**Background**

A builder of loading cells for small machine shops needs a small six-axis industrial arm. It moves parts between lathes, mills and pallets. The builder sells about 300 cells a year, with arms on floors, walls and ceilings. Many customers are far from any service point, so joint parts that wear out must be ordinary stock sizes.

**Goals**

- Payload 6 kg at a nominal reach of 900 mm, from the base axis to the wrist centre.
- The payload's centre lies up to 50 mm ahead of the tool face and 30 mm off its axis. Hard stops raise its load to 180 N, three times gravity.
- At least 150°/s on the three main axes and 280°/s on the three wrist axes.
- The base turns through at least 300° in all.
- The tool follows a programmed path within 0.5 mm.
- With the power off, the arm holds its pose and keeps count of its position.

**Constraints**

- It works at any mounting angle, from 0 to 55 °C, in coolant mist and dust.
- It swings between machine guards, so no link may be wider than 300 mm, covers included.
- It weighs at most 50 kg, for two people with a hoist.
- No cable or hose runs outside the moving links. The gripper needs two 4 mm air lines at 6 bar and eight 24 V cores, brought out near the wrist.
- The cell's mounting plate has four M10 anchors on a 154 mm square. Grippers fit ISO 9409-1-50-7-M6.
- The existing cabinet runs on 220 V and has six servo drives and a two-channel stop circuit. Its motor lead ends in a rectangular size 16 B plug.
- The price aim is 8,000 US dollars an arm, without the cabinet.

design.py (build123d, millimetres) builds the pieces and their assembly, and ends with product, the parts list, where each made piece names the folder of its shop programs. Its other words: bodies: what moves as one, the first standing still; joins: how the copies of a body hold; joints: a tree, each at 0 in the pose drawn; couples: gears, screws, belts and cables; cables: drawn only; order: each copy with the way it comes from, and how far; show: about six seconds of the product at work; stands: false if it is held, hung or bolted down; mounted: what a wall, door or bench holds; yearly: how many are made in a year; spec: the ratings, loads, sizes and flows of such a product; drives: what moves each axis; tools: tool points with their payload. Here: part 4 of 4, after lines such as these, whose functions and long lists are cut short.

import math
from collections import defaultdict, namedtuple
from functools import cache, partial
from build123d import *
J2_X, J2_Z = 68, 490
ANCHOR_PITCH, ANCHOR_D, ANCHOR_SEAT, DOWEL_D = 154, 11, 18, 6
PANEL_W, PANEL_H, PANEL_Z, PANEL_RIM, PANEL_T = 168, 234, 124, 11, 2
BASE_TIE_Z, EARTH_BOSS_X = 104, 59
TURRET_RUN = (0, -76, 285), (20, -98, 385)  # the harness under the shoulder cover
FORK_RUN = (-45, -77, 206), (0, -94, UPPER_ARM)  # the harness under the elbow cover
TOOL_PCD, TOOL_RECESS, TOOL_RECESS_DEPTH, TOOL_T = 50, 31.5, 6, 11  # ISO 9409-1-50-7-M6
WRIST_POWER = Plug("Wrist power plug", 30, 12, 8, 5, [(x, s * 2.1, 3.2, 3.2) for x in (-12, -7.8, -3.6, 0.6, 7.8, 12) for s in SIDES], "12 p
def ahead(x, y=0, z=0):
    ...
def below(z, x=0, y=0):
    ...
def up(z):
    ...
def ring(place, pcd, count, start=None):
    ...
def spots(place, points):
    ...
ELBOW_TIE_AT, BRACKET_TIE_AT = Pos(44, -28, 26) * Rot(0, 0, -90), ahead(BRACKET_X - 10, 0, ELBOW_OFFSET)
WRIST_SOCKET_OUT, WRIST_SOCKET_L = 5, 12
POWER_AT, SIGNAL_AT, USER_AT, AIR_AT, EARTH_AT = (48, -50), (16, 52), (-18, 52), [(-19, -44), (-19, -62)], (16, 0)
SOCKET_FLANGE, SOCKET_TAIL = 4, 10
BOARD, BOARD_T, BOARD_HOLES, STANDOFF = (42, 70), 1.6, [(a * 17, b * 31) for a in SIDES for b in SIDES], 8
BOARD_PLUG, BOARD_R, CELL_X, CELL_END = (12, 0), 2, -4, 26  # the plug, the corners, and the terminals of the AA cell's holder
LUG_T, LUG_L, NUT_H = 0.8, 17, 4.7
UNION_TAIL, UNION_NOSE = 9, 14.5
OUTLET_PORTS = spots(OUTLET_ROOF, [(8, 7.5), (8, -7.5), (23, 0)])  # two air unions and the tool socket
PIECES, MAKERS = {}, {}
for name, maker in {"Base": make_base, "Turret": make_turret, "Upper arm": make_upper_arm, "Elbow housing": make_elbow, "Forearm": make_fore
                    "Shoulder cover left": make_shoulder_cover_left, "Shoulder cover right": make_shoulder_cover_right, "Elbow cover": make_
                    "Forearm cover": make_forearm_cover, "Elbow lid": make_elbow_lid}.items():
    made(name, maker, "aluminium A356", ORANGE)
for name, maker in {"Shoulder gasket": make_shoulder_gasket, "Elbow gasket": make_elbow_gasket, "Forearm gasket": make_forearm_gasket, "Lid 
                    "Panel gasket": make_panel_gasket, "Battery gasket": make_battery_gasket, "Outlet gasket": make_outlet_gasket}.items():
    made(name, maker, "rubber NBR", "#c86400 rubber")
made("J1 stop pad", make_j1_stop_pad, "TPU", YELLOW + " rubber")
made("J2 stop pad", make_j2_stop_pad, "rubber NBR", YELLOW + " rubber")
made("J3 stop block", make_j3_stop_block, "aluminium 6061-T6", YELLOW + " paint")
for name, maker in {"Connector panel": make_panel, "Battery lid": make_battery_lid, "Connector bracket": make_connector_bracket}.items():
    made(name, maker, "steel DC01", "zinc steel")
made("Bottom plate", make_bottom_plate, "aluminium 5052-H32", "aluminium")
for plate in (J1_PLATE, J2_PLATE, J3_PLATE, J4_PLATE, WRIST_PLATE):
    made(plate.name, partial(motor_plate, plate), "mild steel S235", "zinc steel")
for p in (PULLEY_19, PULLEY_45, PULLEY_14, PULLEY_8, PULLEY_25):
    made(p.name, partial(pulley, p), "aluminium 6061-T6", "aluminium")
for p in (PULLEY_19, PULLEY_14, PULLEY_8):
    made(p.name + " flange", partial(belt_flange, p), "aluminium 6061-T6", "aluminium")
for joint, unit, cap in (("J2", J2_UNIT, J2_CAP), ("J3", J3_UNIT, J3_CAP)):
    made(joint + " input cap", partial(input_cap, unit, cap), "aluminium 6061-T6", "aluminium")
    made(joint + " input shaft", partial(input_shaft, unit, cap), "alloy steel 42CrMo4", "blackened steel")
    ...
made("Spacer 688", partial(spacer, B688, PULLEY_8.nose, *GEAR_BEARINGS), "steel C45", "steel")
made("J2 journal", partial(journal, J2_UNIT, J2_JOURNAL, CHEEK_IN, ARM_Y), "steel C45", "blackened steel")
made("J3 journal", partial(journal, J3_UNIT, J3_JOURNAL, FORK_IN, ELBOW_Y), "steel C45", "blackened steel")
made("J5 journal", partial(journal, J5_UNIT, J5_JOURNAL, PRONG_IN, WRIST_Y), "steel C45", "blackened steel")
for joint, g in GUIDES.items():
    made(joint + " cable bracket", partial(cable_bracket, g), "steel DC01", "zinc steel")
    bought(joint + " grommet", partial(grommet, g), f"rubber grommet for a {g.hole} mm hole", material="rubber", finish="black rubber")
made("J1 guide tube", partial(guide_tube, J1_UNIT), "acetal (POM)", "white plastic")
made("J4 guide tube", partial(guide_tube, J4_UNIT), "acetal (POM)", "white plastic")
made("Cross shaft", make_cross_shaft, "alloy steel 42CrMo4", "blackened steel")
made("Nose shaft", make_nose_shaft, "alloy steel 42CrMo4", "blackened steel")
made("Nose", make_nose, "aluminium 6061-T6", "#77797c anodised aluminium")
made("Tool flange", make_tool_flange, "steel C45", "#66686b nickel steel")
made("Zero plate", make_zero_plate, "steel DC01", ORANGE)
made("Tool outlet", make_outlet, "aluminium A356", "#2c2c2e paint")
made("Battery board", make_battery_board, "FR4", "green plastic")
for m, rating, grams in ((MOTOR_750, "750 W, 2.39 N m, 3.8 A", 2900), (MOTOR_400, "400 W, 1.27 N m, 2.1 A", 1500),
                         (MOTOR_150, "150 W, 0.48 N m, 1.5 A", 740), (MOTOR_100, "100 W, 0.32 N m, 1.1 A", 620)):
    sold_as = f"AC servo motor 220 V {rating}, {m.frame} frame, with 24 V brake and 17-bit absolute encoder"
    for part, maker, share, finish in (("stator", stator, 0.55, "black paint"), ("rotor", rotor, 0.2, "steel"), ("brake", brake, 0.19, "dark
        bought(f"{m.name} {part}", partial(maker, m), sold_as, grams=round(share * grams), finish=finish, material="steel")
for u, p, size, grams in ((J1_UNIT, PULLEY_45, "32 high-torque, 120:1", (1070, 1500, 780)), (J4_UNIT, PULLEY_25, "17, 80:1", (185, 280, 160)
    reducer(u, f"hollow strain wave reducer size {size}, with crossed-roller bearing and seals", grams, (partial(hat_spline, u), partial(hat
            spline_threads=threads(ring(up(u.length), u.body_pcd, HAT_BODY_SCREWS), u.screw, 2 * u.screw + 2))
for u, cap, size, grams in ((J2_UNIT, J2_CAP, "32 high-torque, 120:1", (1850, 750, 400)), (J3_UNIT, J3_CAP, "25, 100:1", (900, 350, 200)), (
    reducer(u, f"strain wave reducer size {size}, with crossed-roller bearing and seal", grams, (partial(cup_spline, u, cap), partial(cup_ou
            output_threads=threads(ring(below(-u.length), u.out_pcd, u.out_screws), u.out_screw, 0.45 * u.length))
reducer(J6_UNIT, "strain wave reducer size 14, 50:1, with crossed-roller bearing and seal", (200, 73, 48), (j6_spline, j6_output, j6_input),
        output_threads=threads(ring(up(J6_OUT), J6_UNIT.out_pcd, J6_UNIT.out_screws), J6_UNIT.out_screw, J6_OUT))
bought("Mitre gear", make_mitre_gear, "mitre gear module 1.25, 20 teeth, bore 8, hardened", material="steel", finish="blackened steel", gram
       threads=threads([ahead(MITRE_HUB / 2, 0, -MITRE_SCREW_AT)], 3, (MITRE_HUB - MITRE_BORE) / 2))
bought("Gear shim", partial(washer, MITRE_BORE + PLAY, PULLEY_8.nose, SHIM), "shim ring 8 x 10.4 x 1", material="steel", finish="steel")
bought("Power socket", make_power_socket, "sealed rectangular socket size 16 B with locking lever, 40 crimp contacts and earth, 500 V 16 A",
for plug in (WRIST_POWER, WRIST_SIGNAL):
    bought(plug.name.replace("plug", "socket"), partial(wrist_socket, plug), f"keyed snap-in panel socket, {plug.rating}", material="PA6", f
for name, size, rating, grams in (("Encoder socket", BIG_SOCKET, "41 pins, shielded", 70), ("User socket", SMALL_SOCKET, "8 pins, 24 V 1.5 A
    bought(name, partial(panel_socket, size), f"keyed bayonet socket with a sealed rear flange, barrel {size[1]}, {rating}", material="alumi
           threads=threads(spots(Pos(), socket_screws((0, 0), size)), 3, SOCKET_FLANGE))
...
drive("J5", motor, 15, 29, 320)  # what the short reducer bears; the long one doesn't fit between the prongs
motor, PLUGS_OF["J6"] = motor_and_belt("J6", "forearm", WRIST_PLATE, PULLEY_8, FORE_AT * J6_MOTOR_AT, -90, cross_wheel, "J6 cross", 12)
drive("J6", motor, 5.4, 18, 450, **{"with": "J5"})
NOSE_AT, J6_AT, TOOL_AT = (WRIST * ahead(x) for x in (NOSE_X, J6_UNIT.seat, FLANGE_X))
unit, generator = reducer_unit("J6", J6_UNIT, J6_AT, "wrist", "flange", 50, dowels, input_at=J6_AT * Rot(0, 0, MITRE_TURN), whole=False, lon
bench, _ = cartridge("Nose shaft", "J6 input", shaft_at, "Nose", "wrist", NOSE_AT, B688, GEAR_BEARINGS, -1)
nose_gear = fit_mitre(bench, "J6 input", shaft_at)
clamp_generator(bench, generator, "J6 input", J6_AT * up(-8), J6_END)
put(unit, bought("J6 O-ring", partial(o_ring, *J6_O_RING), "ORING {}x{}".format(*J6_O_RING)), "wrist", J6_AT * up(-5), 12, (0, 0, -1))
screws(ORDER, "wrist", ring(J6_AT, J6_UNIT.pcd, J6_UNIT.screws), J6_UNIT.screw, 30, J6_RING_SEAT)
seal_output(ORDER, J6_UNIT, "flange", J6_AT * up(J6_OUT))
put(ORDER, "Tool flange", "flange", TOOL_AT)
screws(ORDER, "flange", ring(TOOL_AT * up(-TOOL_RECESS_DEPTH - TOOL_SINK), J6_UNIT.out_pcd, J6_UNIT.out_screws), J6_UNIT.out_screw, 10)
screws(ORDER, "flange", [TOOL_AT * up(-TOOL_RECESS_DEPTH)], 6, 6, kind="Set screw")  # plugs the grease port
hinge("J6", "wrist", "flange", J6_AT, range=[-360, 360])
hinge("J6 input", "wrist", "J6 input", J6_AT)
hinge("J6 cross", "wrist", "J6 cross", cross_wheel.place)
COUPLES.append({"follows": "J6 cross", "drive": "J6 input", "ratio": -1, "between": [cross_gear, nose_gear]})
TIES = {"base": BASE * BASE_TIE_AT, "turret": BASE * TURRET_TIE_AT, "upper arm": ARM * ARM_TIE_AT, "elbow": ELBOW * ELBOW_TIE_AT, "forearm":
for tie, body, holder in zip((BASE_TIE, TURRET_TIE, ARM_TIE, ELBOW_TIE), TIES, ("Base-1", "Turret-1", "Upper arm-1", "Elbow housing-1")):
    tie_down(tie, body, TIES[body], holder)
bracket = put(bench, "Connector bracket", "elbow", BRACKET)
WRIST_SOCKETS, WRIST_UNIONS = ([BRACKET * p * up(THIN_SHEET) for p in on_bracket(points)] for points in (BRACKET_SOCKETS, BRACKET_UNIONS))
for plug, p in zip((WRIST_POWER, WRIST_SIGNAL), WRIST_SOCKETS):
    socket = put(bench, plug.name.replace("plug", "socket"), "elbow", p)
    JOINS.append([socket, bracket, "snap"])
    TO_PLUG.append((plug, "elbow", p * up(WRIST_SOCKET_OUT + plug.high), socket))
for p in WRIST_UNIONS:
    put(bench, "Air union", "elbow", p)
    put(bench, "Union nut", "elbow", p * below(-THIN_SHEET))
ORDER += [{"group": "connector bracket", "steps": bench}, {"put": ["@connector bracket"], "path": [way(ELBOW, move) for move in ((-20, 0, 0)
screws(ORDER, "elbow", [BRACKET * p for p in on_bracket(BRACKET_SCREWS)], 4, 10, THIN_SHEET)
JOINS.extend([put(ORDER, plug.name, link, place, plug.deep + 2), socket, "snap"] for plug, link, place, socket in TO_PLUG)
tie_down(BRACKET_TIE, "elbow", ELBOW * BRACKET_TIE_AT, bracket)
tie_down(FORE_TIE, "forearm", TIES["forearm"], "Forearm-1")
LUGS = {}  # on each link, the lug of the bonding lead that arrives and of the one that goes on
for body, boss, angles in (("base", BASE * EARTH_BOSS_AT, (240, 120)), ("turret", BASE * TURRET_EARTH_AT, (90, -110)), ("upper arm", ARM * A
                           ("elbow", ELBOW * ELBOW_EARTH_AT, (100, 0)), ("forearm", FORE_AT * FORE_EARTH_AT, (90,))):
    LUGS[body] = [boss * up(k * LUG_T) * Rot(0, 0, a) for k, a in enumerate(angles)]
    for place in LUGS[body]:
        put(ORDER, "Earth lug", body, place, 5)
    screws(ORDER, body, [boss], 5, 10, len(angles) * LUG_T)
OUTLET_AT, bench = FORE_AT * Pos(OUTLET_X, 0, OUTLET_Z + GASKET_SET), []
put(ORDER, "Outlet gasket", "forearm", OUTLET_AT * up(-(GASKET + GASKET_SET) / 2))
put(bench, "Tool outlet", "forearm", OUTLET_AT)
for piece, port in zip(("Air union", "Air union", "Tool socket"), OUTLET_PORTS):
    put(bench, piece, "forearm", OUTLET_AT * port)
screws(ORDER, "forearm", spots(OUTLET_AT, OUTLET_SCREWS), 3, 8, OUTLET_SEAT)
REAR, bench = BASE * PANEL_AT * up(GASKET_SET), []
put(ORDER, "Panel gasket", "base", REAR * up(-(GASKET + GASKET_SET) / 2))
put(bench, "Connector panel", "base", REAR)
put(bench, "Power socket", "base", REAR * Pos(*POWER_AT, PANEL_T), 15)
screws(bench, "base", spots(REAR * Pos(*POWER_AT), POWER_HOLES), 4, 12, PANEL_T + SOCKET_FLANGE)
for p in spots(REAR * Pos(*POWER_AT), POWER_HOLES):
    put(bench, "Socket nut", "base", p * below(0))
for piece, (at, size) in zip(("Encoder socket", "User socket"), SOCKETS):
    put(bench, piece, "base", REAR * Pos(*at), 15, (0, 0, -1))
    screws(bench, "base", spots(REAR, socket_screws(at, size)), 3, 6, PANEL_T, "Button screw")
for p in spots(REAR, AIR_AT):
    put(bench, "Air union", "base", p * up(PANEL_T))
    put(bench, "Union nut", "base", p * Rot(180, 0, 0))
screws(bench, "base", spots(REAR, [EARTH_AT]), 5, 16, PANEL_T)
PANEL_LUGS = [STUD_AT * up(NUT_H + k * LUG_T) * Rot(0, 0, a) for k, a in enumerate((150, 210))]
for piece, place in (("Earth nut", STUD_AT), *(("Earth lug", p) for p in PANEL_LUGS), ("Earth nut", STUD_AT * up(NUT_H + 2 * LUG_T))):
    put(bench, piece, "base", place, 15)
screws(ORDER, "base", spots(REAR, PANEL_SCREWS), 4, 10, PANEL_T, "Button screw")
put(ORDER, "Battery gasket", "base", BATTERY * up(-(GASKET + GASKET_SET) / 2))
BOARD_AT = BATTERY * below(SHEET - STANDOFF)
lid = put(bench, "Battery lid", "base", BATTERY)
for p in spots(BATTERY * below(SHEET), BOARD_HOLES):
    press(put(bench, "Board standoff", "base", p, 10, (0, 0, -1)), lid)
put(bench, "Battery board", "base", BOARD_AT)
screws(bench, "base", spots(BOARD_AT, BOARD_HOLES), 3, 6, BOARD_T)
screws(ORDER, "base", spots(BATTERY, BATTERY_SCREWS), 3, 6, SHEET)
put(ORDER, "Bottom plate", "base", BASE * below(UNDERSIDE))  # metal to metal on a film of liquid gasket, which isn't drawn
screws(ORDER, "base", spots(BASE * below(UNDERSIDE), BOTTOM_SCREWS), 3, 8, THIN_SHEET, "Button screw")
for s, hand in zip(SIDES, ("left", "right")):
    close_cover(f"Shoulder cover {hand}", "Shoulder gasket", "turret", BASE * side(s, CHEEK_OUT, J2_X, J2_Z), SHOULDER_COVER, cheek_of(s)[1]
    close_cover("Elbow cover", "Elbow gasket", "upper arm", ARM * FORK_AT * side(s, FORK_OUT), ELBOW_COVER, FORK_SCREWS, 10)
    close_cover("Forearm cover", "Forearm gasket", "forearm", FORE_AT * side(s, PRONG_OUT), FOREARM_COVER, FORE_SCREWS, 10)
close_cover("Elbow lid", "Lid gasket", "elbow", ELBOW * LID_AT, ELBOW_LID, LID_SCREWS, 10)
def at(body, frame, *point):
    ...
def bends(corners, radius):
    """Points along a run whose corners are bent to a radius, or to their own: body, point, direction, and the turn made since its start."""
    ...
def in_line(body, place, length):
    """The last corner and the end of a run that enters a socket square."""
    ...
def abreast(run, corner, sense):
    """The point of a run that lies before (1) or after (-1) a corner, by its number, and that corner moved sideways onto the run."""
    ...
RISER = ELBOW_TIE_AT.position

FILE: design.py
TRUNK = bends([at("base", BASE, 0, 0, BASE_TIE_Z - 8), at("turret", BASE, 0, 0, TURRET_RUN[0][2]), *(at("turret", BASE, *p) for p in TURRET_RUN), at("turret", BASE, J2_X, -100, J2_Z),
               at("upper arm", ARM, 0, -14, 0), at("upper arm", ARM, -32, -22, 140), *(at("upper arm", ARM, *p) for p in FORK_RUN),
               *((*at("elbow", ELBOW, x, RISER.Y, 0), 21.5) for x in (0, RISER.X)), at("elbow", TIES["elbow"], 0, 0, 3)], 26)
WRIST_BOW, WRIST_BOW_R = ((132, 0, 0), (160, 0, 10), (188, 0, 0)), 35
WRIST_TRUNK = bends([at("elbow", ELBOW * BRACKET_TIE_AT, 0, 0, -3), *(at("forearm", FORE_AT, *p) for p in WRIST_BOW), at("forearm", TIES["forearm"], 0, 0, -3)], WRIST_BOW_R)
CABLES = []


def cable(d, finish, *runs):
    points = [p for k, run in enumerate(runs) for p in run[bool(k):]]
    CABLES.append({"d": d, "finish": finish, "through": [[body, [round(v, 2) for v in point], [round(v, 4) for v in direction]] for body, point, direction, _ in points]})


def bundled(d, finish, head, trunk, lane, tail):
    """Along the head's corners into a lane of a bundle (radius, angle), and out of it along the tail's."""
    across = Vector(way(Location() if trunk is TRUNK else ELBOW * BRACKET_TIE_AT, tuple(Vector(lane[0], 0).rotate(Axis.Z, lane[1]))))
    run = [(body, point + (turn * Pos(across)).position, direction, turn) for body, point, direction, turn in trunk]
    held = len(run) - 1 if trunk is WRIST_TRUNK else 0  # the wrist's leads stay together from tie to tie
    (first, joins), (last, leaves) = abreast(run[:len(run) - held], head[-1], -1), abreast(run[held:], tail[0], 1)
    last += held
    cable(d, finish, bends([*head[:-1], joins, run[first][:2]], 3.1 * d), run[first:last + 1], bends([run[last][:2], leaves, *tail[1:]], 3.1 * d))


def from_panel(source):
    """A loop in the base, which lets the panel come off."""
    _, y, z = (BASE.inverse() * source).position
    drop, low = 0.4 * z - 79, 0.35 * z - 14
    return [at("base", source, 0, 0, 0), at("base", BASE, drop, y, z), at("base", BASE, drop, y, low), at("base", BASE, 0, 0, low)]


def pin(panel_at, k, tail=SOCKET_TAIL):
    """Where cable k leaves the back of a panel socket."""
    return ring(REAR * below(-tail, *panel_at), 15, 7)[k]


def power_pin(k):
    return pin((SIGNAL_AT[0] + 1, -SIGNAL_AT[1]), k, SOCKET_TAIL - PANEL_T)


def to_lug(body, lug, length=10):
    return in_line(body, lug * ahead(LUG_L, 0, 2.1), length)


def past(body, length):
    """Where a lead leaves or joins the bundle, this far from its link's tie."""
    return at(body, TIES[body], 0, 0, length)


def to_wrist(name, d, finish, source, front, back, tail):
    """From the panel to the front of the connector bracket, and from its back through a loop in the lid to the forearm."""
    (lane, rise, wrist_lane), radius = WRIST_LANES[name], INNER_LANE * (name != "user")
    bundled(d, finish, from_panel(source), TRUNK, (radius, lane), [past("elbow", rise), *in_line("elbow", front, 10)])
    loop = [*in_line("elbow", back, (ELBOW.inverse() * back).position.X - LOOP_X)[::-1], at("elbow", FORE_AT, LOOP_X, 0, 0)]
    bundled(d, finish, loop, WRIST_TRUNK, (radius, wrist_lane), [past("forearm", -16), *tail])


def contacts(k, along):
    """The front and the back of a pair of the bracket's connectors."""
    return WRIST_SOCKETS[k] * below(WRIST_SOCKET_OUT - WRIST_SOCKET_L, along), WRIST_SOCKETS[k] * Pos(along, 0, WRIST_SOCKET_OUT + WRIST_POWER.high)


POWER_D = {"J1": 6.5, "J2": 6.5, "J3": 5.5, "J4": 4.4, "J5": 4.4, "J6": 4.4}
SIGNAL_D, AIR_D, BOND_D, INNER_LANE, LOOP_X = 4, 4, 2.2, 4.5, -58
EARTH = "green and yellow rubber"
LANES = {"J2": ((9.6, 30), (8, 330)), "J3": ((8.8, 270), (8, 210)), "J4": ((8, 90), (7.6, 150))}
# the angle of a lead's lane in the main bundle, how far it rises past the elbow's tie, and its angle in the wrist's bundle
WRIST_LANES = {"J5 power": (180, 45, 120), "J5 signal": (60, 40, 0), "J6 power": (240, 30, 60), "J6 signal": (120, 35, 180), "left air": (300, 20, 240), "right air": (0, 45, 300), "user": (0, 25, 0)}
for n, joint in enumerate(POWER_D):
    for k, (kind, d, finish, source) in enumerate((("power", POWER_D[joint], "orange rubber", power_pin(n)), ("signal", SIGNAL_D, "green rubber", pin(SIGNAL_AT, n)))):
        socket = PLUGS_OF[joint][k]
        if joint == "J1":
            _, y, z = (BASE.inverse() * source).position
            cable(d, finish, bends([at("base", source, 0, 0, 0), at("base", BASE, -40, y, z), *in_line("base", socket, 36)], 3.1 * d))
        elif joint in LANES:
            tail = {"J2": [past("turret", 34 - 12 * k), at("turret", BASE, -45 + 5 * k, -82, 350 - 12 * k), *in_line("turret", socket, 21 - 5 * k)],
                    "J3": [past("upper arm", 28 - 6 * k), *in_line("upper arm", socket, 45)],
                    "J4": [past("elbow", 27), *in_line("elbow", socket, 16)]}[joint]
            bundled(d, finish, from_panel(source), TRUNK, LANES[joint][k], tail)
        else:
            s = 1 if joint == "J5" else -1
            tail = [at("forearm", FORE_AT, 232 + 3 * s, s * (-26 + 10 * k), s * (37 - 3 * k)), *in_line("forearm", socket, 19 - 5 * k)]
            to_wrist(f"{joint} {kind}", d, finish, source, *contacts(k, s * (7 - 14 * k)), tail)
to_outlet = [in_line("forearm", OUTLET_AT * port * below(-UNION_TAIL), 16) for port in OUTLET_PORTS]
for name, source, union, tail in zip(("left air", "right air"), spots(REAR * below(PANEL_T - UNION_TAIL), [(x, -y) for x, y in AIR_AT]), WRIST_UNIONS, to_outlet):
    to_wrist(name, AIR_D, "blue plastic", source, union * below(-UNION_TAIL), union * up(UNION_NOSE), tail)
to_wrist("user", SIGNAL_D, "grey rubber", REAR * below(-SOCKET_TAIL, *USER_AT), *contacts(1, 0), to_outlet[2])
# protective earth: socket to panel, panel to base, and on from link to link
cable(3, EARTH, bends([*in_line("base", power_pin(6), 18)[::-1], *to_lug("base", PANEL_LUGS[0], 16)], 9.6))
cable(3, EARTH, bends([*to_lug("base", PANEL_LUGS[1], 16)[::-1], *(at("base", BASE, *p) for p in ((-150, 48, 120), (-10, 48, 120), (10, 52, 40), (40, 45, 40))), *to_lug("base", LUGS["base"][0], 16)], 9.6))
for (link, next_link), lane in zip(zip(TIES, list(TIES)[1:]), ((11.5, 180), (10, 120), (8.4, 0))):
    head = [*to_lug(link, LUGS[link][1])[::-1], *[at(link, BASE, 40, -30, 70)] * (link == "base"), past(link, -30 if link == "base" else -11)]
    bundled(BOND_D, EARTH, head, TRUNK, lane, [past(next_link, 20 if next_link == "elbow" else 37), *to_lug(next_link, LUGS[next_link][0])])
bundled(BOND_D, EARTH, [*to_lug("elbow", LUGS["elbow"][1])[::-1], at("elbow", FORE_AT, -42, 0, 0)], WRIST_TRUNK, (6.2, 30),
        [past("forearm", -12), *to_lug("forearm", LUGS["forearm"][0])])
cable(2, "red rubber", bends([*in_line("base", BOARD_AT * Pos(*BOARD_PLUG, BOARD_T), 22)[::-1], at("base", BASE, -148, 32, 69), at("base", BASE, -148, 32, 110), *in_line("base", pin(SIGNAL_AT, 6), 18)], 7))

@cache
def shape(piece):
    return MAKERS[piece]()


def copies(piece):
    return [place * shape(piece) for place in PLACES[piece]]


if __name__ == "__main__":
    assembly = Compound(children=[
        *copies("Base"),  # Base
        *copies("J1 stop pad"),  # J1 stop pad
        *copies("Sunk screw M3x6"),  # Sunk screw M3x6
        *copies("Zero plate"),  # Zero plate
        *copies("Screw M3x6"),  # Screw M3x6
        *copies("Turret"),  # Turret
        *copies("J1 guide tube"),  # J1 guide tube
        *copies("J1 reducer circular spline"),  # J1 reducer circular spline
        *copies("J1 reducer flexspline"),  # J1 reducer flexspline
        *copies("J1 reducer wave generator"),  # J1 reducer wave generator
        *copies("Diamond pin 5x10"),  # Diamond pin 5x10
        *copies("Screw M5x25"),  # Screw M5x25
        *copies("Key 4x4x22"),  # Key 4x4x22
        *copies("Hollow pulley T5 40T"),  # Hollow pulley T5 40T
        *copies("Set screw M4x6"),  # Set screw M4x6
        *copies("Screw M5x16"),  # Screw M5x16
        *copies("Motor 750 W stator"),  # Motor 750 W stator
        *copies("Motor 750 W rotor"),  # Motor 750 W rotor
        *copies("Motor 750 W brake"),  # Motor 750 W brake
        *copies("Motor 750 W encoder"),  # Motor 750 W encoder
        *copies("J1 motor plate"),  # J1 motor plate
        *copies("Screw M6x16"),  # Screw M6x16
        *copies("Key 6x6x22"),  # Key 6x6x22
        *copies("Pulley T5 36T"),  # Pulley T5 36T
        *copies("Pulley T5 36T flange"),  # Pulley T5 36T flange
        *copies("Washer screw M6x20"),  # Washer screw M6x20
        *copies("J1 belt"),  # J1 belt
        *copies("J2 stop pad"),  # J2 stop pad
        *copies("Upper arm"),  # Upper arm
        *copies("J2 reducer circular spline"),  # J2 reducer circular spline
        *copies("J2 reducer flexspline"),  # J2 reducer flexspline
        *copies("J2 reducer wave generator"),  # J2 reducer wave generator
        *copies("Output O-ring 24"),  # Output O-ring 24
        *copies("J2 O-ring"),  # J2 O-ring
        *copies("J2 input shaft"),  # J2 input shaft
        *copies("Bearing 6804 inner ring"),  # Bearing 6804 inner ring
        *copies("Bearing 6804 outer ring"),  # Bearing 6804 outer ring
        *copies("Spacer 6804"),  # Spacer 6804
        *copies("J2 input cap"),  # J2 input cap
        *copies("J2 shaft seal"),  # J2 shaft seal
        *copies("Large washer M6"),  # Large washer M6
        *copies("Screw M6x12"),  # Screw M6x12
        *copies("J2 pulley shim"),  # J2 pulley shim
        *copies("Key 5x5x10"),  # Key 5x5x10
        *copies("Pulley T5 40T"),  # Pulley T5 40T
        *copies("Large washer M5"),  # Large washer M5
        *copies("Button screw M5x10"),  # Button screw M5x10
        *copies("Screw M6x30"),  # Screw M6x30
        *copies("Screw M10x20"),  # Screw M10x20
        *copies("J2 wave spring"),  # J2 wave spring
        *copies("J2 journal"),  # J2 journal
        *copies("Bearing 6814 inner ring"),  # Bearing 6814 inner ring
        *copies("Bearing 6814 outer ring"),  # Bearing 6814 outer ring
        *copies("J2 cable bracket"),  # J2 cable bracket
        *copies("J2 grommet"),  # J2 grommet
        *copies("J2 motor plate"),  # J2 motor plate
        *copies("Washer screw M5x16"),  # Washer screw M5x16
        *copies("J2 belt"),  # J2 belt
        *copies("Elbow housing"),  # Elbow housing
        *copies("J3 stop block"),  # J3 stop block
        *copies("Stop screw"),  # Stop screw
        *copies("Forearm"),  # Forearm
        *copies("J4 stop pin"),  # J4 stop pin
        *copies("J4 guide tube"),  # J4 guide tube
        *copies("J4 reducer circular spline"),  # J4 reducer circular spline
        *copies("J4 reducer flexspline"),  # J4 reducer flexspline
        *copies("J4 reducer wave generator"),  # J4 reducer wave generator
        *copies("Diamond pin 3x8"),  # Diamond pin 3x8
        *copies("Screw M3x16"),  # Screw M3x16
        *copies("Hollow pulley AT3 40T"),  # Hollow pulley AT3 40T
        *copies("Set screw M3x4"),  # Set screw M3x4
        *copies("J3 reducer circular spline"),  # J3 reducer circular spline
        *copies("J3 reducer flexspline"),  # J3 reducer flexspline
        *copies("J3 reducer wave generator"),  # J3 reducer wave generator
        *copies("J3 O-ring"),  # J3 O-ring
        *copies("J3 input shaft"),  # J3 input shaft
        *copies("Bearing 6902 inner ring"),  # Bearing 6902 inner ring
        *copies("Bearing 6902 outer ring"),  # Bearing 6902 outer ring
        *copies("Spacer 6902"),  # Spacer 6902
        *copies("J3 input cap"),  # J3 input cap
        *copies("J3 shaft seal"),  # J3 shaft seal
        *copies("Screw M5x10"),  # Screw M5x10
        *copies("J3 pulley shim"),  # J3 pulley shim
        *copies("Key 4x4x8"),  # Key 4x4x8
        *copies("Input pulley T5 28T"),  # Input pulley T5 28T
        *copies("Pulley washer M5"),  # Pulley washer M5
        *copies("Screw M8x16"),  # Screw M8x16
        *copies("J3 wave spring"),  # J3 wave spring
        *copies("J3 journal"),  # J3 journal
        *copies("Bearing 6810 inner ring"),  # Bearing 6810 inner ring
        *copies("Bearing 6810 outer ring"),  # Bearing 6810 outer ring
        *copies("J3 cable bracket"),  # J3 cable bracket
        *copies("J3 grommet"),  # J3 grommet
        *copies("Screw M4x14"),  # Screw M4x14
        *copies("Motor 400 W stator"),  # Motor 400 W stator
        *copies("Motor 400 W rotor"),  # Motor 400 W rotor
        *copies("Motor 400 W brake"),  # Motor 400 W brake
        *copies("Motor 400 W encoder"),  # Motor 400 W encoder
        *copies("J3 motor plate"),  # J3 motor plate
        *copies("Screw M5x12"),  # Screw M5x12
        *copies("Key 5x5x18"),  # Key 5x5x18
        *copies("Pulley T5 28T"),  # Pulley T5 28T
        *copies("Pulley T5 28T flange"),  # Pulley T5 28T flange
        *copies("Washer screw M4x14"),  # Washer screw M4x14
        *copies("J3 belt"),  # J3 belt
        *copies("Motor 150 W stator"),  # Motor 150 W stator
        *copies("Motor 150 W rotor"),  # Motor 150 W rotor
        *copies("Motor 150 W brake"),  # Motor 150 W brake
        *copies("Motor 150 W encoder"),  # Motor 150 W encoder
        *copies("J4 motor plate"),  # J4 motor plate
        *copies("Screw M4x10"),  # Screw M4x10
        *copies("Pulley AT3 36T"),  # Pulley AT3 36T
        *copies("Pulley AT3 36T flange"),  # Pulley AT3 36T flange
        *copies("Set screw M3x5"),  # Set screw M3x5
        *copies("Washer screw M5x14"),  # Washer screw M5x14
        *copies("J4 belt"),  # J4 belt
        *copies("Wrist body"),  # Wrist body
        *copies("J5 reducer circular spline"),  # J5 reducer circular spline
        *copies("J5 reducer flexspline"),  # J5 reducer flexspline
        *copies("J5 reducer wave generator"),  # J5 reducer wave generator
        *copies("Output O-ring 14"),  # Output O-ring 14
        *copies("Screw M3x10"),  # Screw M3x10
        *copies("Screw M4x12"),  # Screw M4x12
        *copies("J5 wave spring"),  # J5 wave spring
        *copies("Cross shaft"),  # Cross shaft
        *copies("Bearing 688 inner ring"),  # Bearing 688 inner ring
        *copies("Bearing 688 outer ring"),  # Bearing 688 outer ring
        *copies("Spacer 688"),  # Spacer 688
        *copies("J5 journal"),  # J5 journal
        *copies("Bearing 6806 inner ring"),  # Bearing 6806 inner ring
        *copies("Bearing 6806 outer ring"),  # Bearing 6806 outer ring
        *copies("Gear shim"),  # Gear shim
        *copies("Mitre gear"),  # Mitre gear
        *copies("Motor 100 W stator"),  # Motor 100 W stator
        *copies("Motor 100 W rotor"),  # Motor 100 W rotor
        *copies("Motor 100 W brake"),  # Motor 100 W brake
        *copies("Motor 100 W encoder"),  # Motor 100 W encoder
        *copies("Wrist motor plate"),  # Wrist motor plate
        *copies("Washer screw M4x12"),  # Washer screw M4x12
        *copies("J5 belt"),  # J5 belt
        *copies("J6 belt"),  # J6 belt
        *copies("J6 reducer circular spline"),  # J6 reducer circular spline
        *copies("J6 reducer flexspline"),  # J6 reducer flexspline
        *copies("J6 reducer wave generator"),  # J6 reducer wave generator
        *copies("Dowel 3x28"),  # Dowel 3x28
        *copies("Nose shaft"),  # Nose shaft
        *copies("Nose"),  # Nose
        *copies("Large washer M3"),  # Large washer M3
        *copies("J6 O-ring"),  # J6 O-ring
        *copies("Screw M3x30"),  # Screw M3x30
        *copies("Tool flange"),  # Tool flange
        *copies("Set screw M6x6"),  # Set screw M6x6
        *copies("Base cable tie"),  # Base cable tie
        *copies("Turret cable tie"),  # Turret cable tie
        *copies("Arm cable tie"),  # Arm cable tie
        *copies("Elbow cable tie"),  # Elbow cable tie
        *copies("Connector bracket"),  # Connector bracket
        *copies("Wrist power socket"),  # Wrist power socket
        *copies("Wrist signal socket"),  # Wrist signal socket
        *copies("Air union"),  # Air union
        *copies("Union nut"),  # Union nut
        *copies("Large motor plug"),  # Large motor plug
        *copies("Encoder plug"),  # Encoder plug
        *copies("Motor plug"),  # Motor plug
        *copies("Wrist power plug"),  # Wrist power plug
        *copies("Wrist signal plug"),  # Wrist signal plug
        *copies("Bracket cable tie"),  # Bracket cable tie
        *copies("Forearm cable tie"),  # Forearm cable tie
        *copies("Earth lug"),  # Earth lug
        *copies("Outlet gasket"),  # Outlet gasket
        *copies("Tool outlet"),  # Tool outlet
        *copies("Tool socket"),  # Tool socket
        *copies("Screw M3x8"),  # Screw M3x8
        *copies("Panel gasket"),  # Panel gasket
        *copies("Connector panel"),  # Connector panel
        *copies("Power socket"),  # Power socket
        *copies("Socket nut"),  # Socket nut
        *copies("Encoder socket"),  # Encoder socket
        *copies("Button screw M3x6"),  # Button screw M3x6
        *copies("User socket"),  # User socket
        *copies("Earth nut"),  # Earth nut
        *copies("Button screw M4x10"),  # Button screw M4x10
        *copies("Battery gasket"),  # Battery gasket
        *copies("Battery lid"),  # Battery lid
        *copies("Board standoff"),  # Board standoff
        *copies("Battery board"),  # Battery board
        *copies("Bottom plate"),  # Bottom plate
        *copies("Button screw M3x8"),  # Button screw M3x8
        *copies("Shoulder gasket"),  # Shoulder gasket
        *copies("Shoulder cover left"),  # Shoulder cover left
        *copies("Elbow gasket"),  # Elbow gasket
        *copies("Elbow cover"),  # Elbow cover
        *copies("Forearm gasket"),  # Forearm gasket
        *copies("Forearm cover"),  # Forearm cover
        *copies("Shoulder cover right"),  # Shoulder cover right
        *copies("Lid gasket"),  # Lid gasket
        *copies("Elbow lid"),  # Elbow lid
    ])

product = {
    "name": "Six-axis industrial arm, 900 mm reach, 6 kg payload",
    "yearly": 300,
    "pieces": PIECES,
    "bodies": dict(BODIES),
    "joins": JOINS,
    "joints": sorted(JOINTS, key=lambda joint: joint["name"][:2]),
    "couples": COUPLES,
    "drives": DRIVES,
    "tools": [{"on": "Tool flange-1", "at": list(TOOL_AT.position), "payload_kg": 6}],
    # Supply, all from the cabinet, which has the mains fuse. Its drives limit each motor's current and trip on overload; its two-channel stop circuit takes off their torque and lets the brakes close:
    #   motor rails: drives 1 to 6, 220 V three-phase PWM, through the power socket, one orange cable each (U, V, W, earth, brake pair)
    #     J1 and J2: 3.8 A, 11.4 A peak, 0.75 mm2;  J3: 2.1 A, 6.3 A peak, 0.5 mm2;  J4: 1.5 A, 4.5 A peak, and J5 and J6: 1.1 A, 3.3 A peak, 0.3 mm2
    #     of the socket's 40 contacts of 16 A, phases take 18, motor earths 6 and brakes 12; a row of 4 stays empty between 220 V and 24 V
    #   brake rail: 24 V, 0.42 A each on J1 and J2, 0.36 A on J3, 0.3 A on J4 to J6, from each drive's brake output, in the same cables
    #   encoder rail: 5 V, 0.1 A each, and a serial pair to each drive's feedback input, through the encoder socket, one green cable each
    #   backup rail: 3.6 V, 0.3 mA in all, from the battery board's fuse, resistor and diode (red lead) to the encoder socket, and on in the green cables
    #   user rail: 24 V, 1.5 A and I/O, eight cores (grey) from the user socket to the tool socket; two air lines (blue), 6 bar
    #   earth (green and yellow): 2.5 mm2 from the power socket's own earth contact to the panel's stud and the base's boss, then 1.5 mm2 from boss to boss across J1 to J4
    #   J5, J6, the user's cable and the air lines pass the plugs and unions of the elbow's connector bracket
    "cables": CABLES,
    "order": ORDER,
    "show": [{"move": {"J1": -60, "J2": 65, "J3": 5, "J5": 48}, "seconds": 1.2}, {"move": {"J2": 80, "J3": 0, "J5": 38, "J6": 90}, "seconds": 0.6},
             {"move": {"J1": 0, "J2": 30, "J3": -20, "J4": 150, "J5": -80, "J6": -90}, "seconds": 1.3}, {"move": {"J1": 70, "J2": 80, "J3": 0, "J4": 0, "J5": 38, "J6": 180}, "seconds": 1.5},
             {"move": {"J1": 0, "J2": 0, "J3": 0, "J4": 0, "J5": 0, "J6": 0}, "seconds": 1.4}],
    "stands": False,
    "mounted": ["Base-1"],
    "spec": {"grams": 38000, "volts": 220, "loads": [{"on": "Tool flange-1", "newtons": 180}],  # the payload at 3 g
             "mates": [["Tool flange-1", f"PCD {TOOL_PCD}"], ["Base-1", f"holes {ANCHOR_PITCH}"]]},
}
